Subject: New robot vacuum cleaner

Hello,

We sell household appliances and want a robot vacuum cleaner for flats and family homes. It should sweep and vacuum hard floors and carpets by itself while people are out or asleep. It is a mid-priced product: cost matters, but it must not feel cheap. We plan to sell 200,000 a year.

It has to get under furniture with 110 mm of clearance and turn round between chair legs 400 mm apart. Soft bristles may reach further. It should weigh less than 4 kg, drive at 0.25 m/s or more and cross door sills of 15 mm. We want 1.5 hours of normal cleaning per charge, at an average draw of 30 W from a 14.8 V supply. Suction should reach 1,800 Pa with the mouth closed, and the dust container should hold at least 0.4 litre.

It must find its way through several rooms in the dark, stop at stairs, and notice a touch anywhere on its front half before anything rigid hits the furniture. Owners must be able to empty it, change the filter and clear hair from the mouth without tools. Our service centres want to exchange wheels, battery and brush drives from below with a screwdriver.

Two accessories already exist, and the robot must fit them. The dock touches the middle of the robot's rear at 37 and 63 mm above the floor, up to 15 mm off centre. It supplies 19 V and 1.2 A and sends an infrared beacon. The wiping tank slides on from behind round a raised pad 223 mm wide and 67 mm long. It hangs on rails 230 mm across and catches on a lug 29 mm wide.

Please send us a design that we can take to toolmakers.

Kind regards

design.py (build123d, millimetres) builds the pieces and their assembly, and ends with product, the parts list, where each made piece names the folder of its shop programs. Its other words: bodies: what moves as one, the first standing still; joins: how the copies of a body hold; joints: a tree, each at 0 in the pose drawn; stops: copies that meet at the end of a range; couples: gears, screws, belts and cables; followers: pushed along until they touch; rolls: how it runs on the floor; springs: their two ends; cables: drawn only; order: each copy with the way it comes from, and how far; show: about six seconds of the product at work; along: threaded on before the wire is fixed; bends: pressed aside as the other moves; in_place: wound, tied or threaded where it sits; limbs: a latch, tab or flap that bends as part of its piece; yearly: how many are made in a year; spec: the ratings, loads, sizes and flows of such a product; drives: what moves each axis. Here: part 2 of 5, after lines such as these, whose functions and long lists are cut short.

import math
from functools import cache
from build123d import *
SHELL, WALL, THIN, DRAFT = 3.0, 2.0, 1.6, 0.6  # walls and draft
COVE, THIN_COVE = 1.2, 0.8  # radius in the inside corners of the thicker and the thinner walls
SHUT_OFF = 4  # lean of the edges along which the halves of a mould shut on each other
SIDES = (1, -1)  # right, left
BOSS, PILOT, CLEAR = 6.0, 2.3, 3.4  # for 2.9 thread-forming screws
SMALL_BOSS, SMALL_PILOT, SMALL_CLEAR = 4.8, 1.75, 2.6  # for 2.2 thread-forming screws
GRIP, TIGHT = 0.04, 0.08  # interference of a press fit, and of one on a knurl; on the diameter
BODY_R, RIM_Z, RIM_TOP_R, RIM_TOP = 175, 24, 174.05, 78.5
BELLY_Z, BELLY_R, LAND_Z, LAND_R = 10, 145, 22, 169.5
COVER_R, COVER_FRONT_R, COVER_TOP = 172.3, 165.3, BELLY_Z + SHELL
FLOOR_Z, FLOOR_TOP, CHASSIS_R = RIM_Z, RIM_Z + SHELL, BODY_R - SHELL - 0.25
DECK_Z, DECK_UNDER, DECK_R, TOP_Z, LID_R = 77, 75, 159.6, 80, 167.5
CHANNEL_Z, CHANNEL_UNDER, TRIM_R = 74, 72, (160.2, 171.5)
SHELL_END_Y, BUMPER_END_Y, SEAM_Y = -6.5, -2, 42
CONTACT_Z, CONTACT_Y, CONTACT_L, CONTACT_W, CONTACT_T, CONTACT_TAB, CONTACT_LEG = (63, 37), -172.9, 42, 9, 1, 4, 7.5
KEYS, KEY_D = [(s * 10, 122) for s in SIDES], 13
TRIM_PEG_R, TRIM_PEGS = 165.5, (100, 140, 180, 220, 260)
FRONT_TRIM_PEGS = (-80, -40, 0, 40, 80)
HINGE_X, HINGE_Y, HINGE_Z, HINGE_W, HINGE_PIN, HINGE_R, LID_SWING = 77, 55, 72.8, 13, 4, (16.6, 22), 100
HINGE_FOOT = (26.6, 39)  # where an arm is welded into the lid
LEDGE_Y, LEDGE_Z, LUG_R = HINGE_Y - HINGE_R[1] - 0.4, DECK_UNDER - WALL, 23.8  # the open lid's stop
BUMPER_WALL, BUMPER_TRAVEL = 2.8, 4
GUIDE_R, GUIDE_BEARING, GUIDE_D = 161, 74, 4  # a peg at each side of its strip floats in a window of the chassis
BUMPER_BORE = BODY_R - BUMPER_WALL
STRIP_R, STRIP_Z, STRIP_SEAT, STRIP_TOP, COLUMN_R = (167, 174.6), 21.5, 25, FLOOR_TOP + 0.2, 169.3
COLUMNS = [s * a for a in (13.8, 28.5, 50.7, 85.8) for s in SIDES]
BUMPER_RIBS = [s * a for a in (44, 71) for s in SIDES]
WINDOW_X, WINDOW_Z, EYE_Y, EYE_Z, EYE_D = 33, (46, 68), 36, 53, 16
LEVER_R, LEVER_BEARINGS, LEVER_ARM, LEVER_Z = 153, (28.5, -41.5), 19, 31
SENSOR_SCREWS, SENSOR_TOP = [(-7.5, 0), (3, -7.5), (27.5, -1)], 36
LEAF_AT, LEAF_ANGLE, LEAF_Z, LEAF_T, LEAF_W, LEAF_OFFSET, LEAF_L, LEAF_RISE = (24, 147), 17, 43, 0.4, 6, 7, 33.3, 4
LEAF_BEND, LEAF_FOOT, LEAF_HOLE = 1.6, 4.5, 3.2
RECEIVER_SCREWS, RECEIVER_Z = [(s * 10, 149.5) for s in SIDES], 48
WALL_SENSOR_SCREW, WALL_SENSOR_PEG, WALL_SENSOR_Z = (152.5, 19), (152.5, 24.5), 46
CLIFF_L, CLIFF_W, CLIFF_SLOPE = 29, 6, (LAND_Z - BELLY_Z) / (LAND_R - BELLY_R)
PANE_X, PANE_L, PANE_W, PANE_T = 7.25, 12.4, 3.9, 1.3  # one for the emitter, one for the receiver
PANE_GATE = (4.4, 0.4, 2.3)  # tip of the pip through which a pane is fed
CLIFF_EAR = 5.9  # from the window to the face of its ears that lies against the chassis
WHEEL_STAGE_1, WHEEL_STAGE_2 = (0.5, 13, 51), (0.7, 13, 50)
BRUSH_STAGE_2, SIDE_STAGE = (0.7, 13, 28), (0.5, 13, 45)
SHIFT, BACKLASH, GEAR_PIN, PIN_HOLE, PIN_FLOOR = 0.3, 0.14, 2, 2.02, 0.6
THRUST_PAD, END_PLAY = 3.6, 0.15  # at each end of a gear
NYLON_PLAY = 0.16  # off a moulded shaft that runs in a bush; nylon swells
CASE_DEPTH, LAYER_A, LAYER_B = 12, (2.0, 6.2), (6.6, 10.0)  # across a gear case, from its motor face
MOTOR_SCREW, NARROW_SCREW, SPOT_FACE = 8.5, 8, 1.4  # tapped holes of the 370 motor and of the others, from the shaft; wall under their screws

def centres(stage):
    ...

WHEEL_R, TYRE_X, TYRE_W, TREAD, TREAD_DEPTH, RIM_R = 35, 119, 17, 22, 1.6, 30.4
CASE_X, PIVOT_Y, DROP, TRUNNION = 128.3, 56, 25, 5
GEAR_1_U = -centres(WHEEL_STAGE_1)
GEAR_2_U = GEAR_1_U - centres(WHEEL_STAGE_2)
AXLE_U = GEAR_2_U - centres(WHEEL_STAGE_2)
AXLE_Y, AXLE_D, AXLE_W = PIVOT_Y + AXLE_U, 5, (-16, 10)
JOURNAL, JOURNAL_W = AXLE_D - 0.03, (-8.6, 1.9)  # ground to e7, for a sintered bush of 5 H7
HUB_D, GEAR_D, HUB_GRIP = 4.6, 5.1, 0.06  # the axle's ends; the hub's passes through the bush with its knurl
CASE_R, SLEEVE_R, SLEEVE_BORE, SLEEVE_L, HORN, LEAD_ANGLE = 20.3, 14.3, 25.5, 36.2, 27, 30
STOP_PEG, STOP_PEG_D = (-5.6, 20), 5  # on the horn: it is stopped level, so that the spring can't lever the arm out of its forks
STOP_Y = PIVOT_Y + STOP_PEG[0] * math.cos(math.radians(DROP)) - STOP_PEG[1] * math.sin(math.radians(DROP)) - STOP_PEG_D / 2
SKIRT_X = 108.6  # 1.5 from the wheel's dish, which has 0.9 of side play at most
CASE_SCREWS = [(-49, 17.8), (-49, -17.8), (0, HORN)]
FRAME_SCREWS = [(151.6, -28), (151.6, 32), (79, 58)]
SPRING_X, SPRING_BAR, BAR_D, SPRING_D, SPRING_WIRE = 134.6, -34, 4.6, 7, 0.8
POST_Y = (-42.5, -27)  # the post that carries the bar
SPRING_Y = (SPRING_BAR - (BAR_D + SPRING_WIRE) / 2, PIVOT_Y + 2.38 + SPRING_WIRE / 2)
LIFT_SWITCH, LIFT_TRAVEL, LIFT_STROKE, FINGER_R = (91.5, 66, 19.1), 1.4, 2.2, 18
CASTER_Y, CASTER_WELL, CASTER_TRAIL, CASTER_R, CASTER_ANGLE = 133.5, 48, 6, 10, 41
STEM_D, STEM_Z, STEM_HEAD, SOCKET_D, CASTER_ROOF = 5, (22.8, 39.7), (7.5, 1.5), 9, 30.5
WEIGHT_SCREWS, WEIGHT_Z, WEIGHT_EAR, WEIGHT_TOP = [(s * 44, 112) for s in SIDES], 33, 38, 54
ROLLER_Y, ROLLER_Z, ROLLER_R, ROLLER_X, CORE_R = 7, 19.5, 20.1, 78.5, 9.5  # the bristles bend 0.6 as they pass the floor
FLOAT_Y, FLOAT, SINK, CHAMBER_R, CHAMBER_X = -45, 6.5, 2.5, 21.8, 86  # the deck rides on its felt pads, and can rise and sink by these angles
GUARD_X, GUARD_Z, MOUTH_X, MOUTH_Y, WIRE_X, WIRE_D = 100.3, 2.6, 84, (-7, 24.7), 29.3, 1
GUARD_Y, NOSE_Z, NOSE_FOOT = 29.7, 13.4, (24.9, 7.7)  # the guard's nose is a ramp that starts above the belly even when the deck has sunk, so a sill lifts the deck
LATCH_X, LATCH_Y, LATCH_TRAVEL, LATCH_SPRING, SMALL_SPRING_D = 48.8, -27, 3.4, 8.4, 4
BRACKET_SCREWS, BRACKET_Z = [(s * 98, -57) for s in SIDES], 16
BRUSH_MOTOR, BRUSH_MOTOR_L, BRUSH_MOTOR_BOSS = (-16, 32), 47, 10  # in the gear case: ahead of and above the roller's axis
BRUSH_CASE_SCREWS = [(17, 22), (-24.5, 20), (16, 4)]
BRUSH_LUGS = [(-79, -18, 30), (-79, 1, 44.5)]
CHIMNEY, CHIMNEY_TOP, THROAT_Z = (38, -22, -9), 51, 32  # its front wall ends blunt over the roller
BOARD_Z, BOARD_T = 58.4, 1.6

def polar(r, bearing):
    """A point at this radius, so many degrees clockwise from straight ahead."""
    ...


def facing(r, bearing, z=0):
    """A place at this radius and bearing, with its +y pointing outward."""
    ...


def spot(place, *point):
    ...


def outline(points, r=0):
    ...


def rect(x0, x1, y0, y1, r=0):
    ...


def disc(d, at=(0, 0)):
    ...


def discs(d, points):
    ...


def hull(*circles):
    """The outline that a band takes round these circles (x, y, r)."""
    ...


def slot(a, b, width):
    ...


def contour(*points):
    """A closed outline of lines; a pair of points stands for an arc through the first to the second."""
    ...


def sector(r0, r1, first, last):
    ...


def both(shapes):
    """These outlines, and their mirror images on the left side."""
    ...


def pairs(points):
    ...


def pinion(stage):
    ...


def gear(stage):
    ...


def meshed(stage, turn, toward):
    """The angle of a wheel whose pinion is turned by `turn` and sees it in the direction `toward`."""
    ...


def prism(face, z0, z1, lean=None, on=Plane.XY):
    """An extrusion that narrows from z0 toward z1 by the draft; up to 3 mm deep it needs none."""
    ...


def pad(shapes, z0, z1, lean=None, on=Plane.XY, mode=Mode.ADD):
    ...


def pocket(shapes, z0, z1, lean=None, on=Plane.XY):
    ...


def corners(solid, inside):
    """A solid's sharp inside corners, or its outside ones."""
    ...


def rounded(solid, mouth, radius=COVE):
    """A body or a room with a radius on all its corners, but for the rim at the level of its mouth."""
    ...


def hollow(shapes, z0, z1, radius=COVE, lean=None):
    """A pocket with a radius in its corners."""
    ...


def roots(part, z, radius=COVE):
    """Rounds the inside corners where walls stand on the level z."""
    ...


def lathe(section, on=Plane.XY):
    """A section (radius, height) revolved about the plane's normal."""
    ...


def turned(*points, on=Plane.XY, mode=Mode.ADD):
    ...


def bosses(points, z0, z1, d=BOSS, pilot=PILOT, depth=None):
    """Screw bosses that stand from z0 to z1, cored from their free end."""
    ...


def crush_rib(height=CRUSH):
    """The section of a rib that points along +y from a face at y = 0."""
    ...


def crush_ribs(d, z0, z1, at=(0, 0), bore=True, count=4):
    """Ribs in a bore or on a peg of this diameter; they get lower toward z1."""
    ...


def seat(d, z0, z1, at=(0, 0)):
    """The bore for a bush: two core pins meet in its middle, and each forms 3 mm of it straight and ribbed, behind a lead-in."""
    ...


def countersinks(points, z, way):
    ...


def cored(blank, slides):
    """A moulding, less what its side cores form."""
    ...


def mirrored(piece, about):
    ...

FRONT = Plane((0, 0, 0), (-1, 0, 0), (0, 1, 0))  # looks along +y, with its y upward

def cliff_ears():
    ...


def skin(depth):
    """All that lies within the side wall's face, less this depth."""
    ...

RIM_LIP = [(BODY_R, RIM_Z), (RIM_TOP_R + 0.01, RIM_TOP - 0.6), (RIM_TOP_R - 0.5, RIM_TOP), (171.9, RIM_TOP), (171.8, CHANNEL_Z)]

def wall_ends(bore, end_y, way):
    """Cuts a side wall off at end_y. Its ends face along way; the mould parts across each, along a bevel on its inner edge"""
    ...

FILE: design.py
def make_hinge_arm():
    """A gooseneck about the hinge's axis. Its foot is welded into the lid; the lug on its spoke stops under the deck."""
    foot = DECK_Z - HINGE_Z
    stop = HINGE_Z - LEDGE_Z
    spoke = outline([(-1.9, 0), (-1.9, 0.3 - HINGE_R[1]), (stop, 0.3 - HINGE_R[1]), (stop, -LUG_R), (3, -LUG_R), (3.6, -16), (2.05, 0)]) + disc(HINGE_PIN + 0.2)
    neck = sector(*HINGE_R, 270 - LID_SWING, 285) & rect(-30, 30, -30, foot + 1.3)
    heel, toe = (y - HINGE_Y for y in HINGE_FOOT)
    neck += [Rot(0, 0, LID_SWING - 90) * spoke, outline([(heel, foot + 1.3), (toe, foot + 1.3), (toe, foot), (-19, foot - 1.3), (heel + 3, foot - 1.3), (heel, foot - 0.3)])]
    with BuildPart() as part:
        for way in SIDES:
            pad(neck, 0, way * HINGE_W / 2)
            pocket(sector(HINGE_R[0] + 1.8, HINGE_R[1] - 1.8, 266 - LID_SWING, 262), way * HINGE_W / 2, way * 1.3)
            pad(disc(HINGE_PIN), way * HINGE_W / 2, way * 11.3)
    return part.part


def make_hinge_keeper():
    with BuildPart() as part:
        pad(rect(-12.2, 12.2, -17.8, 4.8, 2), -WALL, 0)
        countersinks([(0, 0)], 0, -1)
    return part.part


def trim(end_y, way, pegs):
    with BuildPart() as part:
        turned((TRIM_R[0], CHANNEL_Z), (TRIM_R[1], CHANNEL_Z), (TRIM_R[1] - 0.05, 77.8), (TRIM_R[0] + 0.05, 75.7))
        pocket(rect(-200, 200, end_y, -way * 200), RIM_TOP, CHANNEL_Z)
        pad(discs(2.8, [polar(TRIM_PEG_R, bearing) for bearing in pegs]), CHANNEL_Z, CHANNEL_UNDER)
    return part.part


def make_rear_trim():
    return trim(SHELL_END_Y - 0.5, -1, TRIM_PEGS)


def make_front_trim():
    return trim(BUMPER_END_Y + 2.3, 1, FRONT_TRIM_PEGS)


def make_keypad():
    """Start and home keys; the web round each key is its spring."""
    with BuildPart() as part:
        pad(slot(*KEYS, 20), DECK_Z, DECK_Z + 1)
        pad(discs(KEY_D, KEYS), DECK_Z + 1, TOP_Z)
        pocket(discs(KEY_D - 2.4, KEYS), DECK_Z, TOP_Z - 1.4)
        pad(discs(4.4, KEYS), TOP_Z - 1.4, BOARD_Z + BOARD_T + 5.25)
    return part.part


def make_contact():
    """Charging contact; a barbed leg at each end passes through the wall, and one takes the lead."""
    half, t = CONTACT_L / 2, CONTACT_T
    with BuildPart() as part:
        pad(contact_face(), 0, t)
        for side in SIDES:
            x = side * (half - 2 * t)
            knee = lambda r: (x + side * r * math.sqrt(0.5), 2 * t - r * math.sqrt(0.5))
            leg = contour((x, 0), (knee(2 * t), (side * half, 2 * t)), (side * half, CONTACT_LEG), (side * (half - t), CONTACT_LEG), (side * (half - t), 2 * t), (knee(t), (x, t)))
            pad(leg, -CONTACT_TAB / 2, CONTACT_TAB / 2, 0, Plane.XZ)
            pad(contact_barbs(), side * (half - t), side * half, 0, Plane.YZ)
    return part.part


def contact_barbs():
    """Across a leg, and along it from the contact's face."""
    edge = CONTACT_TAB / 2
    return outline([(-edge - 0.15, 2.9), (edge + 0.15, 2.9), (edge, 3.7), (-edge, 3.7)])


def contact_face():
    end = CONTACT_L / 2 - 2 * CONTACT_T
    return rect(-end + 0.6, end - 0.6, -CONTACT_W / 2, CONTACT_W / 2, 2) + rect(-end, end, -CONTACT_TAB / 2, CONTACT_TAB / 2)


def make_cleaning_tool():
    with BuildPart() as part:
        pad(hull((-3.5, 11, 2), (-3.5, -11, 2), (12.5, -2, 11), (12.5, 2, 11)), 0, 4)
        pocket(slot((9, -3.3), (9, 3.3), 10.4), 4, 0)
        pocket([hull((20.3, 3, 1.8), (20, 7, 0.8)), slot((16.4, -6.6), (17.6, -5.8), 3)], 4, 0)
        pocket(tool_blade_outline(), 0, 1)
    return part.part


BLADE_EDGE, BLADE_BEVEL = 20.8, 20


def tool_blade_outline():
    return outline([(15.4, -9), (18, -9), (BLADE_EDGE, -5), (BLADE_EDGE, 8), (15.4, 8)], 0.5)


def make_tool_blade():
    with BuildPart() as part:
        pad(tool_blade_outline(), 0.5, 1)
        pocket(outline([(BLADE_EDGE, 0.5), (BLADE_EDGE, 1.5), (BLADE_EDGE - 1 / math.tan(math.radians(BLADE_BEVEL)), 1.5)]), -10, 10, 0, Plane.XZ)
    return part.part


def make_tool_bristles():  # each tuft as one solid
    with BuildPart() as part:
        pad(rect(-6.3, -5.45, -9.8, 9.8), 0.3, 3.7, 0)
        pad([outline([(-6, y - 1.3), (-6, y + 1.3), (-22, y + 1.8), (-22, y - 1.8)]) for y in (-8, -4, 0, 4, 8)], 0.8, 3.2)
    return part.part


# Bumper
@cache
def bumper_blank():
    with BuildPart() as part:
        turned((BUMPER_BORE, RIM_Z), *RIM_LIP, (160, CHANNEL_Z), (159.9, 76), (158.5, 76), (158.4, CHANNEL_UNDER), (BUMPER_BORE - 0.85, CHANNEL_UNDER))
        pad(both(rect(159, 172, BUMPER_END_Y - 1, BUMPER_END_Y + 2)), CHANNEL_Z, 76)
        wall_ends(BUMPER_BORE, BUMPER_END_Y + 0.5, -1)
        pad([facing(COLUMN_R, bearing) * contour((3.7, 4.3), (-3.7, 4.3), (-3.7, 0), ((0, -3.7), (3.7, 0))) for bearing in COLUMNS], CHANNEL_UNDER, STRIP_TOP)
        pad([facing(0, bearing) * rect(-1.1, 1.1, 166.4, 173.6) for bearing in BUMPER_RIBS], CHANNEL_UNDER, STRIP_TOP)
        points = [polar(COLUMN_R, bearing) for bearing in COLUMNS]
        pocket(discs(7.5, points), RIM_Z, STRIP_TOP)
        pocket(discs(4.2, points), CHANNEL_Z, 37)
        pocket(discs(SMALL_PILOT, points), STRIP_TOP, 35.4)
        pocket(discs(3.6, [polar(TRIM_PEG_R, bearing) for bearing in FRONT_TRIM_PEGS]), CHANNEL_Z, CHANNEL_UNDER)
    return part.part


def window_outline(grow):
    return rect(-WINDOW_X - grow, WINDOW_X + grow, WINDOW_Z[0] - grow, WINDOW_Z[1] + grow, 6 + grow)


def bumper_slides():
    return [([prism(window_outline(0), 166.5, 178, 0, FRONT)], "+Y"), ([prism(disc(EYE_D, (EYE_Y, EYE_Z)), 165, 176, 0, Plane.YZ)], "+X")]


def make_bumper():
    return cored(bumper_blank(), bumper_slides())


def pane(glass, flange, on):
    """A pane that lies flush in the bumper, with a flange bonded to the wall's inside."""
    with BuildPart() as part:
        add((prism(glass, 150, 180, 0, on) & skin(0)) - skin(BUMPER_WALL + 0.5))
        add((prism(flange, 150, 180, 0, on) & skin(BUMPER_WALL + 0.03)) - skin(BUMPER_WALL + 1.1))
    return part.part


def make_front_window():
    return pane(window_outline(-0.15), window_outline(2.2), FRONT)


def make_side_window():
    return pane(disc(EYE_D - 0.3, (EYE_Y, EYE_Z)), disc(EYE_D + 4.4, (EYE_Y, EYE_Z)), Plane.YZ)


def make_bumper_strip():
    points = [polar(COLUMN_R, bearing) for bearing in COLUMNS]
    with BuildPart() as part:
        pad(sector(*STRIP_R, -88.6, 88.6) - both(sector(160, STRIP_R[0] + 1.3, 57.5, 71)), STRIP_Z, FLOOR_Z - 0.15)  # relieved at the outer cliff sensors
        pad(both(slot(polar(COLUMN_R, GUIDE_BEARING), polar(GUIDE_R, GUIDE_BEARING), 2 * GUIDE_D)), STRIP_Z, FLOOR_Z - 0.15)
        for side in SIDES:
            turned((0, FLOOR_Z - 0.15), (GUIDE_D / 2, FLOOR_Z - 0.15), (GUIDE_D / 2, FLOOR_TOP - 0.5), (GUIDE_D / 2 - 0.5, FLOOR_TOP), (0, FLOOR_TOP), on=Plane((*polar(GUIDE_R, side * GUIDE_BEARING), 0)))
        pad(discs(7, points), STRIP_Z, FLOOR_Z - 0.15)
        pad(discs(7, points), FLOOR_Z - 0.15, STRIP_TOP)
        pocket(discs(4.7, points), STRIP_Z, STRIP_SEAT)
        pocket(discs(SMALL_CLEAR, points), STRIP_SEAT, STRIP_TOP)
    return part.part


def make_leaf_spring():
    """Its foot is screwed down; the upright leaf presses the bumper forward."""
    y, outer = LEAF_OFFSET - LEAF_T - LEAF_BEND, LEAF_BEND + LEAF_T
    knee = lambda r: (y + r * math.sqrt(0.5), outer - r * math.sqrt(0.5))
    top = LEAF_RISE + LEAF_W
    with BuildPart() as part:
        angle = contour((-LEAF_FOOT, 0), (y, 0), (knee(outer), (LEAF_OFFSET, outer)), (LEAF_OFFSET, top), (LEAF_OFFSET - LEAF_T, top), (LEAF_OFFSET - LEAF_T, outer), (knee(LEAF_BEND), (y, LEAF_T)), (-LEAF_FOOT, LEAF_T))
        pad(angle, -LEAF_FOOT, LEAF_FOOT, 0, Plane.YZ)
        pad(rect(LEAF_OFFSET - LEAF_T, LEAF_OFFSET, LEAF_RISE, top), 0, LEAF_L, 0, Plane.YZ)
        pocket(disc(LEAF_HOLE), 0, LEAF_T)
    return part.part


LEVER_TIP = math.sqrt((BUMPER_BORE - 0.2 - 2) ** 2 - LEVER_ARM ** 2) - LEVER_R
LEVER_SPRING_X, BARRIER_AT = 11, (LEVER_ARM - 0.6, -7.7)


def make_bumper_lever():
    """The finger rests on the bumper; the flag enters a light barrier when it is pushed in."""
    with BuildPart() as part:
        shape = disc(7) + rect(0, LEVER_ARM, -1.5, 1.5) + slot((LEVER_ARM, 0), (LEVER_ARM, LEVER_TIP), 4)
        for way in SIDES:
            pad(shape, 0, way * 3)
        pad(rect(LEVER_ARM - 0.6, LEVER_ARM + 0.6, -5.6, -1), 0, 2.5)
        pad(rect(LEVER_SPRING_X - 1, LEVER_SPRING_X + 1, -3.5, -1), -1, 1)
        pocket(disc(3.2), 3, 0)
        pocket(disc(3.2), -3, 0)
    return part.part


def make_sensor_housing():
    back = -1.5 - LATCH_SPRING
    with BuildPart() as part:
        pad(outline([(-11, -5), (-2, back - 2.6), (26, back - 2.6), (31, -5), (31, 4), (-11, 4)], 2), SENSOR_TOP, SENSOR_TOP + THIN)
        pad(rect(7, 25, back - 1.7, back + 0.05), SENSOR_TOP, FLOOR_TOP + 0.5)
        pocket(discs(SMALL_CLEAR, [*SENSOR_SCREWS, BARRIER_AT]), SENSOR_TOP, SENSOR_TOP + THIN)
    return part.part


def make_light_barrier():
    """Slotted photo-interrupter; the slot runs along y."""
    with BuildPart() as part:
        pad(rect(-3.5, 3.5, -2, 2), 0, 5.5, 0)
        pocket(rect(-1.7, 1.7, -2, 2), 1.5, 5.5, 0)
    return part.part


def cliff_layer(low, high):
    """All that lies between these heights over a cliff sensor's sloping face."""
    return prism(outline([(y, z + y * CLIFF_SLOPE) for y, z in ((-5, low), (5, low), (5, high), (-5, high))]), -20, 20, 0, Plane.YZ)


def make_cliff_housing():
    """Opaque: emitter and receiver each look down a shaft of their own. Its ears lie between chassis and bottom cover."""
    half_l, half_w = PANE_L / 2 + 0.05, PANE_W / 2 + 0.05
    with BuildPart() as part:
        shape = rect(-CLIFF_L / 2, CLIFF_L / 2, -CLIFF_W / 2, CLIFF_W / 2, 1.5)
        pad(shape, CLIFF_EAR, -3)
        pad(cliff_ears(), CLIFF_EAR, CLIFF_EAR - 1.4)
        pad(shape, CLIFF_EAR, CLIFF_EAR + 3)
        pad(shape, CLIFF_EAR + 3, 14)
        pad([Rot(0, 0, turn) * Pos(x, CLIFF_W / 2) * crush_rib() for turn in (0, 180) for x in (-9, 9)], CLIFF_EAR, CLIFF_EAR + 3)
        add(cliff_layer(-8, 0), mode=Mode.SUBTRACT)
        pocket(both(rect(PANE_X - half_l + 0.4, PANE_X + half_l - 0.4, 0.35 - half_w, half_w - 0.35, 0.5)), 14, -3)
        add([prism(face, -3, 4, 0) & cliff_layer(-1, PANE_T) for face in both(rect(PANE_X - half_l, PANE_X + half_l, -half_w, half_w, 0.8))], mode=Mode.SUBTRACT)
    return part.part


def make_cliff_window():
    """Infrared-passing pane. Its gate is on a pip that stands free in the shaft, beside the beam."""
    with BuildPart() as part:
        add(prism(rect(-PANE_L / 2, PANE_L / 2, -PANE_W / 2, PANE_W / 2, 0.8), -3, 4, 0) & cliff_layer(0, PANE_T))
        pad(disc(1.2, PANE_GATE[:2]), PANE_T / 2, PANE_GATE[2])
    return part.part


def make_cliff_sensor():
    with BuildPart() as part:
        pad(rect(-13.5, 13.5, -2.7, 2.7), 14, 15)
        pad(discs(3, [(-6, 0), (6, 0)]), 14, 8, 0)
        pad(rect(-4, 4, -2, 2), 15, 18)
    return part.part


def make_dock_receiver():
    with BuildPart() as part:
        pad(rect(-14, 14, 146, 154, 1), RECEIVER_Z, RECEIVER_Z + THIN)
        pad(rect(-17, 17, 156.5, 162, 2) + rect(-14, 14, 153, 158), RECEIVER_Z, 64, 0)
        pad(discs(5, [(x, 57) for x in (-11, 0, 11)]), 162, 163.5, 0, FRONT)
        pocket(discs(SMALL_CLEAR, RECEIVER_SCREWS), RECEIVER_Z, RECEIVER_Z + THIN)
    return part.part


def make_wall_sensor():
    x, y = WALL_SENSOR_SCREW
    with BuildPart() as part:
        pad(slot((x, y), (x, EYE_Y), 7), WALL_SENSOR_Z, WALL_SENSOR_Z + THIN)
        pad(rect(x - 3.5, x + 6, EYE_Y - 9, EYE_Y + 9, 1), WALL_SENSOR_Z, EYE_Z + 6, 0)
        pad(discs(5, [(EYE_Y + s * 4, EYE_Z) for s in SIDES]), x + 6, x + 8, 0, Plane.YZ)
        pocket([disc(SMALL_CLEAR, (x, y)), disc(2.2, WALL_SENSOR_PEG)], WALL_SENSOR_Z, WALL_SENSOR_Z + THIN)
    return part.part


# Wheel modules. An arm's pieces lie about the pivot: x forward, y up, z outward from the motor's face
def make_right_wheel_frame():
    under, foot = FLOOR_Z - WALL, COVER_TOP + 0.9
    with BuildPart() as part:
        pad(outline([(106.5, -43), (147, -43), (147, 60), (139.6, 72.5), (82.3, 72.5), (82.3, 41), (106.5, 41)], 1), under, FLOOR_Z)
        pad([slot(point, (min(max(point[0], 85), 144), point[1]), 8) for point in FRAME_SCREWS], under, FLOOR_Z)
        # skirt round the tyre, down to the bottom cover; ribs under the other rails
        pad(outline([(SKIRT_X - WALL, 44), (SKIRT_X - WALL, -41.2), (126, -41.2), (128, -41.8), (140, -41.8), (140, -25), (138, -25), (138, -39), (SKIRT_X, -39), (SKIRT_X, 44)]), under, foot)
        pad(outline([(139, -27), (145.3, -27), (145.3, 60), (141.5, 68.5), (99, 68.5), (99, 66), (138.5, 66), (140.3, 64.2), (140.3, 58.7), (142.2, 54.7), (142.2, -24.2), (139, -24.2)]), under, 19.9)
        pad(rect(142.7, 145.1, -27, 30), 19.9, 16.2)
        pad(rect(87.6, 90.4, 42.5, 62) + rect(82.6, SKIRT_X - 1, 42.5, 45.3) + rect(82.6, 84.8, 42.5, 71.8) + rect(83, 89, 60, 62), under, 19.1)
        pocket(outline([(SKIRT_X, -39), (138, -39), (138, -24.5), (142.5, -24.5), (142.5, 55), (140.6, 59), (140.6, 66.3), (90.1, 66.3), (90.1, 45), (SKIRT_X, 45)], 1.5), 19.1, FLOOR_Z, -DRAFT)
        pad(rect(SKIRT_X - 1, 131, -40, -36), foot, foot + THIN)
        taper = prism(rect(100, 140, -50, -35.3), FLOOR_Z, foot + THIN, SHUT_OFF)
        add(prism(rect(SKIRT_X - 0.25, 132, -39.25, -30), FLOOR_Z, foot + THIN) & taper, mode=Mode.SUBTRACT)
        # pivot forks, post with the bar for the spring's hook, pegs for the lift switch
        z, fork = WHEEL_R + HORN, WHEEL_R + TRUNNION / 2
        pad(rect(87, 90, PIVOT_Y - 6, PIVOT_Y + 6), FLOOR_Z, fork)
        wall = outline([(139, -27.2), (142.6, -27.2), (142.6, 60.5), (140.7, 60.5), (140.7, 64), (142.1, 64), (144.6, 58.8), (144.6, -29.4), (139, -29.4)])
        skyline = outline([(-35, FLOOR_Z), (-35, z - 6), (-26, z - 6), (STOP_Y - 0.04, z - 8), (STOP_Y + 0.14, fork), (65, fork), (65, FLOOR_Z)])
        add(prism(wall, FLOOR_Z, z) & prism(skyline, 130, 150, 0, Plane.YZ))  # takes the spring's pull from post to fork, and stops the arm
        pocket(slot((PIVOT_Y, WHEEL_R), (PIVOT_Y, 45), TRUNNION + 0.2), 80, 150, 0, Plane.YZ)
        pad(rect(138.2, 141.8, *POST_Y), FLOOR_Z, z + 3)
        pad(rect(141, 144.2, -38.5, -35.5), FLOOR_Z, z - 2)
        taper = prism(rect(SPRING_X - 5, 150, SPRING_BAR - 6.4, SPRING_BAR + 5.2), COVER_TOP, z, 3.2)  # the window under the bar
        add(prism(rect(120, 139.3, -50, -20), COVER_TOP, z) & taper, mode=Mode.SUBTRACT)
        # the hook lies in a groove of the round bar, between a lip and a buttress
        pad(disc(BAR_D, (SPRING_BAR, z)), SPRING_X - 2.2, 139.6, 0, Plane.YZ)
        for x0, x1 in ((SPRING_X - 2.2, SPRING_X - 1), (SPRING_X + 1, 139.6)):
            pad(slot((SPRING_BAR - 1.2, z), (SPRING_BAR, z), BAR_D), x0, x1, 0, Plane.YZ)
        tip = SPRING_X - 2.2  # drafted both ways from the parting
        pocket(outline([(tip, z), (tip + 0.2, z + 3), (tip - 1, z), (tip + 0.2, z - 3)]), -SPRING_BAR - 3, -SPRING_BAR + 4, 0, Plane.XZ)
        pad(discs(2 + TIGHT, [(LIFT_SWITCH[0] + s * 3.25, LIFT_SWITCH[1] + 4.6) for s in SIDES]), under, under - 3)
        pocket(discs(CLEAR, FRAME_SCREWS), under, FLOOR_Z)
    return part.part


def make_left_wheel_frame():
    return mirrored(make_right_wheel_frame(), Plane.YZ)


def arm_outline(inset):
    head = hull((GEAR_1_U, 0, 15.4 - inset), (1.5, 8, 6 - inset), (1.5, -8, 6 - inset))
    return hull((AXLE_U, 0, CASE_R - inset), (GEAR_2_U, 0, CASE_R - inset)) + head


def horn_outline():
    return hull((-3, 9, 8), (*STOP_PEG, 3.5), (0, HORN, 3.5))


ARM_PINS = [(GEAR_1_U, 0), (GEAR_2_U, 0)]
MOTOR_HOLES = [(0, s * MOTOR_SCREW) for s in SIDES]
SEAM = CASE_DEPTH - THIN


def pin_caps(points):
    """Blind bosses in a gear cover, which shut the gears' pins in."""
    pad(discs(4.6, points), CASE_DEPTH, CASE_DEPTH + 1.7)
    pad(discs(THRUST_PAD, points), SEAM, LAYER_B[1] + END_PLAY)
    pocket(discs(PIN_HOLE, points), LAYER_B[1], CASE_DEPTH + PIN_FLOOR + END_PLAY)


def pin_seats(points):
    """Blind holes for the pins in a gear case, each in a pad on which its gear runs."""
    pad(discs(THRUST_PAD, points), THIN, LAYER_A[0] - END_PLAY)
    pocket(discs(PIN_HOLE, points), LAYER_A[0], PIN_FLOOR)


@cache
def make_right_gear_case():
    with BuildPart() as part:
        pad(arm_outline(0), 0, SEAM)
        pad(horn_outline() + disc(2 * SLEEVE_R), 0, THIN)
        hollow(arm_outline(THIN - 0.1), SEAM, THIN, THIN_COVE)
        bosses(CASE_SCREWS, THIN, SEAM, SMALL_BOSS, SMALL_PILOT)
        pad(rect(-0.7, 0.7, 13.2, HORN - 2), THIN, 4.2)
        # boss for the axle's bush, sleeve round the motor
        pad(disc(11.6, (AXLE_U, 0)), 0, -8.4)
        pad(disc(2 * SLEEVE_R), 0, -SLEEVE_L)
        roots(part, 0, THIN_COVE)
        hollow(disc(SLEEVE_BORE), -SLEEVE_L, 0, THIN_COVE)
        pocket(Rot(0, 0, 180 - LEAD_ANGLE) * rect(-3, 3, 9, 16), -SLEEVE_L, -SLEEVE_L + 4.5)  # way out for the leads
        pocket(rect(-1.6, 1.6, 9, 16), -SLEEVE_L, -SLEEVE_L + 2)  # takes the cap's key
        seat(8, -8.4, THIN, (AXLE_U, 0))
        pocket([disc(6.6), *discs(2.8, MOTOR_HOLES)], 0, THIN)
        pocket(discs(5.6, MOTOR_HOLES), SPOT_FACE, THIN)
        pin_seats(ARM_PINS)
    return part.part


def make_left_gear_case():
    return mirrored(make_right_gear_case(), Plane.XY)


@cache
def make_right_gear_cover():
    with BuildPart() as part:
        pad(arm_outline(0.1) + horn_outline(), SEAM, CASE_DEPTH)
        # a lip overlaps the seam against dust
        pad([(arm_outline(THIN + 0.05) - arm_outline(THIN + 1.05)) & box for box in (rect(-90, AXLE_U + 4, -30, 30), rect(-3, 10, -30, 30))], SEAM, SEAM - 1)
        pad(disc(8), CASE_DEPTH, CASE_DEPTH + 1.9)
        pad(disc(TRUNNION), CASE_DEPTH + 1.9, CASE_DEPTH + 4.2)
        pocket(disc(2.4), SEAM, CASE_DEPTH + 2.6)
        pad(disc(STOP_PEG_D, STOP_PEG), CASE_DEPTH, CASE_DEPTH + 4.2)
        pocket(disc(1.8, STOP_PEG), SEAM, CASE_DEPTH + 2.6)
        pocket(discs(SMALL_CLEAR, CASE_SCREWS), SEAM, CASE_DEPTH)
        pin_caps(ARM_PINS)
    return part.part


def make_left_gear_cover():
    return mirrored(make_right_gear_cover(), Plane.XY)


def make_encoder_cap():
    """Closes the motor's sleeve, carries the inner trunnion, and its finger trips the lift switch."""
    with BuildPart() as part:
        pad(disc(2 * SLEEVE_R - 0.8) + slot((0, 0), (0, -FINGER_R), 3), 0, -1.7)
        r = (SLEEVE_BORE + GRIP) / 2
        add(lathe(contour((11.5, 0), (r, 0), (r, 1.9), (r - 0.35, 2.5), (11.5, 2.5))) & prism(rect(-20, 20, -8.5, 8.5), 0, 2.5))
        pad(rect(-1.5, 1.5, 11.5, 13.8), 0, 1.8)  # key
        pad(disc(8), -1.7, -1.9)
        pad(disc(TRUNNION), -1.9, -5)
        pocket(disc(2.4), 0, -3.4)
    return part.part


def small_pinion(stage, bore):
    with BuildPart() as part:
        pad(pinion(stage), 0, LAYER_A[1] - LAYER_A[0], 0)
        pocket(disc(bore - TIGHT), 0, LAYER_A[1] - LAYER_A[0], 0)
    return part.part


def make_motor_pinion():
    return small_pinion(WHEEL_STAGE_1, 2)


def make_brush_pinion():
    return small_pinion(WHEEL_STAGE_2, 2.3)


def web(stage, hub, face, floor):
    """Thins a wheel between its hub and its rim."""
    pocket(disc(stage[0] * (stage[2] - 3.1) - 3.4) - disc(hub), face, floor)

def make_first_gear():
    with BuildPart() as part:
        pad(gear(WHEEL_STAGE_1), *LAYER_A, 0)
        pad(pinion(WHEEL_STAGE_2), LAYER_A[1], LAYER_B[1], 0)
        web(WHEEL_STAGE_1, 6, LAYER_A[0], LAYER_A[0] + 2.2)
        pocket(disc(GEAR_PIN + 0.1), 0, CASE_DEPTH, 0)
    return part.part


def make_second_gear():
    """Used in both wheel arms and in the brush drive."""
    with BuildPart() as part:
        pad(gear(WHEEL_STAGE_2), *LAYER_B, 0)
        pad(pinion(WHEEL_STAGE_2), LAYER_A[0], LAYER_B[0], 0)
        web(WHEEL_STAGE_2, 6, LAYER_B[1], LAYER_B[1] - 1.4)
        pocket(disc(GEAR_PIN + 0.1), 0, CASE_DEPTH, 0)
    return part.part


def make_output_gear():
    with BuildPart() as part:
        pad(gear(WHEEL_STAGE_2), *LAYER_A, 0)
        pad(disc(7.4), LAYER_A[1], AXLE_W[1])
        pad(disc(9.6), LAYER_A[0], THIN + END_PLAY)
        web(WHEEL_STAGE_2, 10, LAYER_A[0], LAYER_A[0] + 2)
        pocket(disc(GEAR_D - TIGHT), 0, CASE_DEPTH, 0)
    return part.part


AXLE_KNURLS = ((AXLE_W[0] + 0.5, -9.4), (2.4, AXLE_W[1] - 0.5))  # under the hub and under the gear


def axle_profile(journal=JOURNAL):
    (first, last), (shoulder, seat_from), hub, wheel = AXLE_W, JOURNAL_W, HUB_D / 2, GEAR_D / 2
    points = [(0, first), (hub - 0.4, first), (hub, first + 0.4), (hub, shoulder), (journal / 2, shoulder), (journal / 2, seat_from), (wheel, seat_from), (wheel, last - 0.4), (wheel - 0.4, last), (0, last)]
    return list(dict.fromkeys(points))


def make_wheel_axle():
    with BuildPart() as part:
        turned(*axle_profile())
    return part.part


def bush(bore, outside, length):
    """Its bore is H7 once it is pressed in."""
    with BuildPart() as part:
        turned((bore / 2 + 0.003, 0), (outside / 2, 0), (outside / 2, length), (bore / 2 + 0.003, length))
    return part.part


TYRE_MID, DISH_R = TYRE_X - CASE_X, 32.2


@cache
def make_wheel_hub():
    """A smooth dish toward the robot's middle, ribbed inside; six keys on its rim hold the tyre."""
    inner, outer = TYRE_MID - TYRE_W / 2, TYRE_MID + TYRE_W / 2
    with BuildPart() as part:
        turned((0, inner - 0.4), (26, inner - 0.4), (27.5, inner + 0.3), (28.5, inner), (DISH_R, inner), (DISH_R, inner + 1.2), (RIM_R + 0.05, inner + 1.2),
               (RIM_R - 0.12, outer), (RIM_R - 1.9, outer), (RIM_R - 2.1, inner + 1.7), (0, inner + 1.7))
        pad(disc(10), inner + 1.7, JOURNAL_W[0])
        roots(part, inner + 1.7)
        pad([Rot(0, 0, 60 * k) * rect(4.5, RIM_R - 1.2, -0.6, 0.6) for k in range(6)], inner + 1.7, -9)
        pad([Rot(0, 0, 60 * k + 30) * rect(RIM_R - 1, RIM_R + 1, -1, 1) for k in range(6)], inner + 1.2, outer - 2)
        pocket(disc(HUB_D - HUB_GRIP), JOURNAL_W[0], AXLE_W[0], 0)
    return part.part


def make_tyre():
    """Stretched over the hub's keys and bonded: a row of chevron blocks between two rows of shoulder blocks."""
    half, under = TYRE_W / 2, WHEEL_R - TREAD_DEPTH
    chevron = outline([(-2.6, -3.9), (-4.2, 0), (-2.6, 3.9), (4.2, 3.9), (2.6, 0), (4.2, -3.9)])
    shoulders = [outline([(-3.9, s * 5.1), (3.1, s * 5.1), (3.9, s * half), (-3.1, s * half)]) for s in SIDES]
    blocks = [prism(chevron, under - 0.6, WHEEL_R + 0.5, 0, Plane.YZ)] + [Rot(0, 0, 180 / TREAD) * prism(face, under - 0.6, WHEEL_R + 0.5, 0, Plane.YZ) for face in shoulders]
    crown = lathe(contour((RIM_R, -half), (WHEEL_R - 0.6, -half), (WHEEL_R, -4), (WHEEL_R, 4), (WHEEL_R - 0.6, half), (RIM_R, half)))
    with BuildPart() as part:
        pad(disc(2 * under) - disc(2 * RIM_R - 1), TYRE_MID - half, TYRE_MID + half, 0)
        with Locations((0, 0, TYRE_MID)), PolarLocations(0, TREAD, 90):
            add([block & crown for block in blocks])
        pocket(disc(2 * DISH_R), TYRE_MID - half, TYRE_MID - half + 1.2)
        add(make_wheel_hub(), mode=Mode.SUBTRACT)
    return part.part


def can_motor(d, length, shaft, holes, thread, boss=6.4):
    """The fixed part of a brushed can motor: its face is z = 0, and it lies below."""
    with BuildPart() as part:
        turned((0, 1.4), (boss / 2, 1.4), (boss / 2, 0), (d / 2 - 0.6, 0), (d / 2, -0.6), (d / 2, -length), (0, -length))
        pocket(discs(thread, [(0, s * holes) for s in SIDES]), 0, -3.5, 0)
        pocket(disc(shaft + 0.06), 2, -length, 0)
    return part.part


def rod(d, z0, z1):  # a motor's shaft, without its knurl
    with BuildPart() as part:
        pad(disc(d), z0, z1, 0)
    return part.part


def make_encoder_board():
    with BuildPart() as part:
        pad(disc(22) - disc(5), -30.8, -31.8)
        pad(rect(7.4, 9.8, -2, 2), -31.8, -34.6)  # Hall sensor
    return part.part


def make_encoder_magnet():
    with BuildPart() as part:
        pad(disc(13) - disc(2 - GRIP), -32.6, -35.1)
    return part.part


def make_lift_switch():
    """Subminiature microswitch, worked from -y."""
    with BuildPart() as part:
        pad(rect(-6.4, 6.4, 0, 6.5), -2.9, 2.9, 0)
        pocket(discs(2, [(s * 3.25, 4.6) for s in SIDES]), -2.9, 2.9, 0)
        pocket(rect(-1.55, 1.55, -1.05, 1.05), 0, 2 + LIFT_STROKE, 0, FRONT)
    return part.part


def make_lift_plunger():  # the switch's lever, with the stroke of its tip
    reach = PIVOT_Y + FINGER_R * math.sin(math.radians(DROP)) + 1.5 - LIFT_TRAVEL - LIFT_SWITCH[1]
    with BuildPart() as part:
        pad(rect(-1.5, 1.5, reach, 2), -1, 1)
    return part.part


def coil(outer, wire, length):  # the coils as a plain tube
    with BuildPart() as part:
        pad(disc(outer) - disc(outer - 2 * wire), 0, length, 0)
    return part.part


def make_wheel_spring():
    """The coils as a plain tube, with a hook at each end."""
    r, length = (SPRING_D - SPRING_WIRE) / 2, SPRING_Y[1] - SPRING_Y[0]
    with BuildPart() as part:
        pad(disc(SPRING_D) - disc(SPRING_D - 2 * SPRING_WIRE), 2 * r - 0.5, length - 2 * r + 0.5, 0)
        for centre, way in ((r, 1), (length - r, -1)):
            add(Solid.revolve(disc(SPRING_WIRE, (r, 0)).translate((0, 0, centre)), 240, Axis((0, 0, centre), (0, way, 0))))
            pad(rect(-r, -r / 3, -0.45 * SPRING_WIRE, 0.45 * SPRING_WIRE), centre + way * (r - 0.8), centre + way * (r + 0.3))
        pocket(disc(2 * SPRING_D), 0, -SPRING_WIRE)
        pocket(disc(2 * SPRING_D), length, length + SPRING_WIRE)
    return part.part


SMALL_SPRING_WIRE = 0.35


def make_latch_spring():
    return coil(SMALL_SPRING_D, SMALL_SPRING_WIRE, LATCH_SPRING)


# Caster
def caster_dome(inset):
    return lathe(contour((0, 5.5 + inset), (8, 5.5 + inset), ((17.5 - 0.75 * inset, 10 + 0.66 * inset), (22 - inset, 20.5)), (22.1 - inset, 22.6 + inset), (0, 22.6 + inset)))


def caster_fork_blank():
    y = -CASTER_TRAIL
    with BuildPart() as part:
        add(caster_dome(0))
        add(caster_dome(THIN), mode=Mode.SUBTRACT)
        add(prism(rect(-11.4, 11.4, -23, y + 12.4, 3), 4, 22.6) & caster_dome(0.5))
        pad(disc(9), 22.6, CASTER_ROOF - 1.4)
        pad(rect(-10.8, 10.8, -0.9, 0.9) + rect(-0.9, 0.9, -18.4, 0), 22.6, 27)  # gussets
        pocket(rect(-9.7, 9.7, y - 10.8, y + 10.8, 2), 4, 20.9)
        pocket(disc(STEM_D - TIGHT), CASTER_ROOF - 1.4, STEM_Z[0], 0)
    return part.part


def caster_fork_slides():
    return [([prism(disc(3 - TIGHT, (-CASTER_TRAIL, CASTER_R)), s * 8, s * 24, 0, Plane.YZ)], way) for s, way in zip(SIDES, ("+X", "-X"))]


def make_caster_fork():
    return cored(caster_fork_blank(), caster_fork_slides())


def make_caster_roller():
    with BuildPart() as part:
        turned((1.6, 0), (1.7, -9.3), (3.2, -9.3), (3.4, -1), (6.8, -1), (7, -9), (8.6, -9), ((CASTER_R, 0), (8.6, 9)), (7, 9), (6.8, 1), (3.4, 1), (3.2, 9.3), (1.7, 9.3))
    return part.part


def stem_profile():
    r, (foot, neck), (head_d, head_h) = STEM_D / 2, STEM_Z, STEM_HEAD
    return [(0, foot), (r - 0.4, foot), (r, foot + 0.4), (r, neck), (head_d / 2, neck), (head_d / 2, neck + head_h - 0.4), (head_d / 2 - 0.4, neck + head_h), (0, neck + head_h)]


def make_caster_stem():
    with BuildPart() as part:
        turned(*stem_profile())
    return part.part


def make_caster_bush():
    """Stays on the stem, and pulls out of the chassis with it."""
    with BuildPart() as part:
        pad(disc(13), CASTER_ROOF, CASTER_ROOF - 1.25)
        pad(disc(SOCKET_D + 0.06), CASTER_ROOF, STEM_Z[1] - 0.15)
        crush_ribs(SOCKET_D + 0.06, CASTER_ROOF, STEM_Z[1] - 2, bore=False)
        pocket(disc(STEM_D + 0.33), STEM_Z[1], CASTER_ROOF - 1.25)
    return part.part


def make_front_weight():
    """Keeps the caster on the floor when the robot climbs."""
    y = WEIGHT_SCREWS[0][1]
    with BuildPart() as part:
        pad(outline([(-36.5, 100), (36.5, 100), (36.5, 141.5), (8, 141.5), (8, 109), (-8, 109), (-8, 141.5), (-36.5, 141.5)], 3.5), WEIGHT_Z, WEIGHT_TOP, 2)
        pad(both(rect(28, 50, y - 8, y + 8, 3)), WEIGHT_Z, WEIGHT_EAR, 2)
        pocket(both(slot(WEIGHT_SCREWS[0], (56, y), 5.4)), WEIGHT_EAR, WEIGHT_Z, 2)
    return part.part


# Main brush. The gear case's pieces lie about the roller's axis: x rearward, y up, z outward from the motor's face
BRUSH_CASE = Plane((-CHAMBER_X, ROLLER_Y, ROLLER_Z), (0, -1, 0), (-1, 0, 0))
BRUSH_SPAN = math.hypot(*BRUSH_MOTOR)
BRUSH_TOWARD = math.degrees(math.atan2(*BRUSH_MOTOR[::-1]) - math.acos((BRUSH_SPAN ** 2 + centres(BRUSH_STAGE_2) ** 2 - centres(WHEEL_STAGE_2) ** 2) / (2 * BRUSH_SPAN * centres(BRUSH_STAGE_2))))
BRUSH_GEAR = polar(centres(BRUSH_STAGE_2), 90 - BRUSH_TOWARD)
BRUSH_MOTOR_AT = Pos(*BRUSH_MOTOR) * Rot(0, 0, -55)
NARROW_HOLES = [(0, s * NARROW_SCREW) for s in SIDES]
BRUSH_MOTOR_HOLES = [spot(BRUSH_MOTOR_AT, *hole)[:2] for hole in NARROW_HOLES]
END_CAP, HOOK_X, TAB_X, TAB_Y = (79, 90, 8), 66.3, 60, GUARD_Y + 3.7
TAB_FOOT = ROLLER_Z - (ROLLER_Z - COVER_TOP - (TAB_Y - FLOAT_Y) * math.sin(math.radians(SINK))) / math.cos(math.radians(SINK))
TAB_LEDGE = TAB_FOOT + 1.5


def make_brush_deck():
    x, y0, y1 = CHIMNEY
    top, axis = ROLLER_Z + 1.8, (ROLLER_Y, ROLLER_Z)
    with BuildPart() as part:
        pad(outline([(-GUARD_X, -32.8), (GUARD_X, -32.8), (GUARD_X, GUARD_Y + 0.3), (1 - CHAMBER_X, GUARD_Y + 0.3), (1 - CHAMBER_X, -13.5), (-GUARD_X, -13.5)]), ROLLER_Z, top)
        add(prism(disc(2 * CHAMBER_R, axis), -90, 90, 0, Plane.YZ) & prism(rect(-CHAMBER_X, CHAMBER_X, -30, 40), ROLLER_Z, 45))
        pad(rect(-x, x, y0, y1, 3), top, CHIMNEY_TOP)
        pad(rect(CHAMBER_X - 2, 98.7, ROLLER_Y - 10, ROLLER_Y + 10, 1), top, ROLLER_Z + END_CAP[2] + 1.8)
        fillet([edge for edge in corners(part.part, True) if edge.length > 1.5 and edge.center().Y < ROLLER_Y + 20], THIN_COVE)
        for lug_x, lug_y, lug_z in BRUSH_LUGS:
            pad(disc(SMALL_BOSS + 0.4, (lug_x, lug_y)), top, lug_z)
            pocket(disc(SMALL_PILOT, (lug_x, lug_y)), lug_z, lug_z - 5.6)
        # roller chamber, suction chimney, seats of the end cap and of the gear case
        chamber = prism(disc(2 * CHAMBER_R - 2.8, axis), -90, 90, 0, Plane.YZ) & prism(rect(-CHAMBER_X + 1.7, CHAMBER_X - 1.7, -30, 40), ROLLER_Z, 45)
        add(rounded(chamber, ROLLER_Z, THIN_COVE), mode=Mode.SUBTRACT)
        pocket(rect(-x + 1.5, x - 1.5, y0 + 1.5, y1 - 1.5, 1.5), ROLLER_Z, CHIMNEY_TOP)
        pocket(rect(-x + 1.5, x - 1.5, y0 + 1.5, y1 + 3, 1.5), ROLLER_Z, THROAT_Z)
        pocket(rect(80, 97, ROLLER_Y - END_CAP[2] - 0.2, ROLLER_Y + END_CAP[2] + 0.2), ROLLER_Z, ROLLER_Z + END_CAP[2] + 0.1)
        pocket(disc(16.8, axis), -CHAMBER_X - 1, -CHAMBER_X + 3, 0, Plane.YZ)
        # pivot arms and pins
        pad(both(rect(87.5, 91.3, FLOAT_Y - 4, -32)), ROLLER_Z, ROLLER_Z + 2.9)
        pad(both(rect(87.5, 91.3, FLOAT_Y - 4, -33.2)), ROLLER_Z, ROLLER_Z - 2.9)
        for way in SIDES:
            pad(disc(4, (FLOAT_Y, ROLLER_Z)), way * 91, way * 101, 0, Plane.YZ)
        # front catches, which land on the bottom cover when the deck has sunk; hooks and stops for the guard's latches
        pad(both(rect(TAB_X - 7, TAB_X + 7, GUARD_Y - 0.5, TAB_Y)), ROLLER_Z, top)
        pad(both(rect(TAB_X - 5, TAB_X + 5, GUARD_Y + 1.6, TAB_Y)), ROLLER_Z, TAB_FOOT)
        pad(both(rect(TAB_X - 4, TAB_X + 4, GUARD_Y + 0.2, GUARD_Y + 2.5)), TAB_FOOT, TAB_LEDGE)
        pocket(both(rect(TAB_X - 4.4, TAB_X + 4.4, GUARD_Y, GUARD_Y + 1.85)), top + 2, TAB_LEDGE)
        pad(both(rect(HOOK_X, HOOK_X + 2.4, LATCH_Y - 3.4, LATCH_Y + 5.1)), ROLLER_Z, 8.7)
        pad(both(rect(HOOK_X - 2.8, HOOK_X + 1, LATCH_Y - 2.1, LATCH_Y + 2.1)), 8.7, 10.6)
        taper = prism(rect(-80, 80, LATCH_Y - 3, LATCH_Y + 3), top, 10.6, SHUT_OFF)
        add([prism(face, top, 10.6) & taper for face in both(rect(HOOK_X - 3.5, HOOK_X + 0.35, -40, 0))], mode=Mode.SUBTRACT)
        pad(both(rect(LATCH_X - LATCH_TRAVEL - 1.8, LATCH_X - LATCH_TRAVEL + 0.07, LATCH_Y - 3, LATCH_Y + 3)), ROLLER_Z, 11.2)
    return part.part


def make_right_deck_bracket():
    with BuildPart() as part:
        pad(rect(91.6, 103.4, -62, -34.9, 1), BRACKET_Z, ROLLER_Z)
        pad(rect(87.2, 103.3, -37.8, -35), BRACKET_Z, BELLY_Z + 0.2)
        pocket(disc(4.2, (FLOAT_Y, ROLLER_Z)), 80, 110, 0, Plane.YZ)
        pocket(disc(CLEAR, BRACKET_SCREWS[0]), BRACKET_Z, ROLLER_Z)
    return part.part


def make_left_deck_bracket():
    return mirrored(make_right_deck_bracket(), Plane.YZ)


def brush_case_outline(inset):
    return disc(2 * (CASE_R - inset), BRUSH_GEAR) + disc(2 * (12.6 - inset)) + disc(2 * (12.9 - inset), BRUSH_MOTOR)


BRUSH_LUG_SPOTS = [(ROLLER_Y - y, z - ROLLER_Z, -CHAMBER_X - x) for x, y, z in BRUSH_LUGS]


def brush_case_blank():
    with BuildPart() as part:
        pad(brush_case_outline(0), 0, SEAM, 0.8)
        pad([hull((*BRUSH_GEAR, 12), (u, v + 1, 4.6)) for u, v, _ in BRUSH_LUG_SPOTS], 0, THIN)
        pocket(brush_case_outline(THIN - 0.1), SEAM, THIN, 0.8)
        bosses(BRUSH_CASE_SCREWS, 0, SEAM, SMALL_BOSS + 0.4, SMALL_PILOT, SEAM - THIN)
        pad([rect(u - 3.6, u + 3.6, v - 0.08, v + 2.08) for u, v, _ in BRUSH_LUG_SPOTS], 0, -10.5)
        pad(disc(16.5), 0, -4.9)
        seat(13, -4.9, THIN)
        pocket([disc(BRUSH_MOTOR_BOSS + 0.2, BRUSH_MOTOR), *discs(2.8, BRUSH_MOTOR_HOLES)], 0, THIN)
        pocket(discs(5.4, BRUSH_MOTOR_HOLES), SPOT_FACE, THIN)
        pin_seats([BRUSH_GEAR])
    return part.part


def brush_case_slides():
    return [([prism(disc(SMALL_CLEAR, (-u, w)), v - 0.5, v + 5, 0, FRONT)], "+Y") for u, v, w in BRUSH_LUG_SPOTS]


def make_brush_case():
    return cored(brush_case_blank(), brush_case_slides())


def make_brush_case_cover():
    with BuildPart() as part:
        pad(brush_case_outline(0.1) + discs(SMALL_BOSS + 1, BRUSH_CASE_SCREWS), SEAM, CASE_DEPTH)
        pad((brush_case_outline(THIN + 0.05) - brush_case_outline(THIN + 1.05)) & rect(-40, 40, -20, -7), SEAM, SEAM - 1)
        pad(disc(3, (0, -7.4)), SEAM, LAYER_A[1] + 0.2)  # takes the output gear's end thrust
        pocket(discs(SMALL_CLEAR, BRUSH_CASE_SCREWS), SEAM, CASE_DEPTH)
        pin_caps([BRUSH_GEAR])
    return part.part


SQUARE = 5.6  # the roller's driven end


def make_brush_output_gear():
    with BuildPart() as part:
        pad(Rot(0, 0, BRUSH_OUTPUT_TURN) * gear(BRUSH_STAGE_2), *LAYER_A, 0)
        pad(disc(14), LAYER_A[0], THIN + END_PLAY)
        pad(disc(10 - NYLON_PLAY), THIN + END_PLAY, -5.2, 0)
        pocket(rect(-SQUARE / 2 - 0.15, SQUARE / 2 + 0.15, -SQUARE / 2 - 0.15, SQUARE / 2 + 0.15), -5.2, 4)
    return part.part


BRUSH_PINION_TOWARD = math.degrees(math.atan2(BRUSH_GEAR[1] - BRUSH_MOTOR[1], BRUSH_GEAR[0] - BRUSH_MOTOR[0]))
BRUSH_GEAR_TURN = meshed(WHEEL_STAGE_2, 0, BRUSH_PINION_TOWARD)
BRUSH_OUTPUT_TURN = meshed(BRUSH_STAGE_2, BRUSH_GEAR_TURN, BRUSH_TOWARD + 180)
ROLLER_POSTS, ROLLER_PEG, BLADE_T, BLADE_X, PIN_X, PIN_HEAD = (-50, 0, 50), (77, 6.4), 1, 74, 75.6, (5, 1)
TUFTS, TUFT_PITCH, TUFT_SWEEP = 39, 3.8, 7
RIDGE_R, RIDGE_W, SOCKET_BORE, SOCKET_DEPTH = 13, 4.2, 2.2, 4.4


def tuft_line(x):
    return TUFT_SWEEP * (2 * abs(x) / BLADE_X - 1)


def tuft_sockets():
    """The foot of each tuft's socket in the ridge."""
    places = [(k - TUFTS // 2) * TUFT_PITCH for k in range(TUFTS)]
    return [(x, tuft_line(x), math.sqrt(RIDGE_R ** 2 - tuft_line(x) ** 2) - SOCKET_DEPTH) for x in places]


def make_roller_half():
    """Two are welded together over the rubber blade. The seam is z = 0; a solid ridge holds the tufts."""
    def shell(r, x0, x1):
        return prism(disc(2 * r), x0, x1, 0, Plane.YZ) & prism(rect(x0, x1, -20, 20), 0, 20)
    ends = BLADE_X + 0.4
    ridge = outline([(s * x, tuft_line(x) + s * RIDGE_W / 2) for s in SIDES for x in (-ends, 0, ends)])
    with BuildPart() as part:
        add([shell(CORE_R, -ROLLER_X, ROLLER_X)] + [shell(13.5, *sorted((s * ROLLER_X, s * (ROLLER_X - 1.8)))) for s in SIDES])
        add(prism(ridge, 1.5, RIDGE_R + 1) & shell(RIDGE_R, -ROLLER_X, ROLLER_X))
        add([prism(disc(SOCKET_BORE, (x, y)), z, RIDGE_R + 1, -DRAFT) for x, y, z in tuft_sockets()], mode=Mode.SUBTRACT)
        add(shell(CORE_R - 1.8, -ROLLER_X + 3, ROLLER_X - 4), mode=Mode.SUBTRACT)
        pad(rect(-ROLLER_X - 7.3, -ROLLER_X + 1, -SQUARE / 2, SQUARE / 2), 0, SQUARE / 2)
        add([prism(rect(x - 0.8, x + 0.8, -9, 9), CORE_R, 0) & shell(CORE_R - 0.5, -60, 60) for x in ROLLER_POSTS])
        pocket(rect(-BLADE_X - 0.2, BLADE_X + 0.2, -20, 20) - [rect(x - 1.5, x + 1.5, -3, 3) for x in ROLLER_POSTS], 0, BLADE_T / 2 - 0.05)
        pad(discs(1.6, pairs([ROLLER_PEG])), 0, -1.2)
        pocket(discs(1.7, pairs([(ROLLER_PEG[0], -ROLLER_PEG[1])])), 0, 1.5)
        pocket(disc(PIN_D), PIN_X, ROLLER_X + 1, 0, Plane.YZ)
        pocket(disc(PIN_HEAD[0] + 0.1), PIN_X - 0.05, PIN_X + PIN_HEAD[1] + 0.05, 0, Plane.YZ)
    return part.part


PIN_D, PIN_L = 3, END_CAP[0] + 4.4 - PIN_X
PIN_SHANK = PIN_D + 0.002  # ground to k5, for a 683 bearing


def pin_profile(shank=PIN_SHANK):
    d, head = PIN_HEAD
    return [(0, 0), (d / 2, 0), (d / 2, head), (shank / 2, head), (shank / 2, PIN_L - 0.3), (PIN_D / 2 - 0.3, PIN_L), (0, PIN_L)]


def make_roller_pin():
    """Its head is shut in between the roller's halves; the shank fits a 683 bearing."""
    with BuildPart() as part:
        turned(*pin_profile())
    return part.part


def blade_outline():
    notches = [rect(x - 3.5, x + 3.5, s * 12, s * 25, 1) for x in (WIRE_X, -WIRE_X) for s in SIDES]
    return rect(-BLADE_X, BLADE_X, -ROLLER_R + 0.8, ROLLER_R - 0.8, 1) - notches - [rect(x - 1.6, x + 1.6, -3.2, 3.2) for x in ROLLER_POSTS]


def make_roller_blade():
    with BuildPart() as part:
        pad(blade_outline(), -BLADE_T / 2, BLADE_T / 2)
    return part.part


def make_bristle_row():  # each tuft as one solid
    """Tufts in a shallow V that sweeps dirt to the middle; they are cut short at the guard's wires."""
    tufts = []
    for x, y, z in tuft_sockets():
        tip = RIDGE_R + 1.2 if abs(abs(x) - WIRE_X) < 5.3 else ROLLER_R
        tufts.append(prism(rect(x - 2.1, x + 2.1, y - 1.1, y + 1.1, 0.8), z + 2, ROLLER_R + 1, -2) & prism(disc(2 * tip), -90, 90, 0, Plane.YZ))
    with BuildPart() as part:
        add(tufts)
        pocket(disc(2 * RIDGE_R + 0.04), -90, 90, 0, Plane.YZ)
        add([prism(disc(SOCKET_BORE + GRIP, (x, y)), z, z + SOCKET_DEPTH + 0.9, -DRAFT) & prism(disc(2 * RIDGE_R + 1), -90, 90, 0, Plane.YZ) for x, y, z in tuft_sockets()])
    return part.part


def make_end_cap():
    """Holds the roller's bearing, and slides into the deck. z runs outward along the roller."""
    first, last, half = END_CAP
    with BuildPart() as part:
        pad(rect(-half, half, -half, half, 2), 0, last - first)
        pocket(rect(-half + THIN, half - THIN, -half + THIN, half - THIN, 0.6), last - first, 5.6)
        pocket(rect(-half + THIN, half - THIN, -half + THIN, half - THIN, 0.6) - disc(10), last - first, THIN)
        pocket(disc(7 - GRIP), 0, 4, 0)
        crush_ribs(7 - GRIP, 4, 1.2)
        pocket(disc(5), 4, 5.6)
    return part.part


def guard_profile(inset, sole=GUARD_Z):
    if not inset:
        return outline([(GUARD_Y, ROLLER_Z), (GUARD_Y - 0.07, NOSE_Z), NOSE_FOOT, (-4, sole), (-30, sole), (-32.6, 10), (-32.8, ROLLER_Z)])
    return outline([(GUARD_Y - 1.2, ROLLER_Z), (GUARD_Y - 1.27, NOSE_Z + 0.6), (NOSE_FOOT[0] - 0.5, NOSE_FOOT[1] + 1.5), (-4.15, GUARD_Z + THIN), (-28.9, GUARD_Z + THIN), (-31, 10.3), (-31.2, ROLLER_Z)])


FELT, FELT_T, LIP, LIP_T, LIP_TOE, LIP_SEAT = (93, 99, -22, -8.5), 1.5, (-15, MOUTH_Y[0]), 1.5, -4.2, GUARD_Z + 0.4
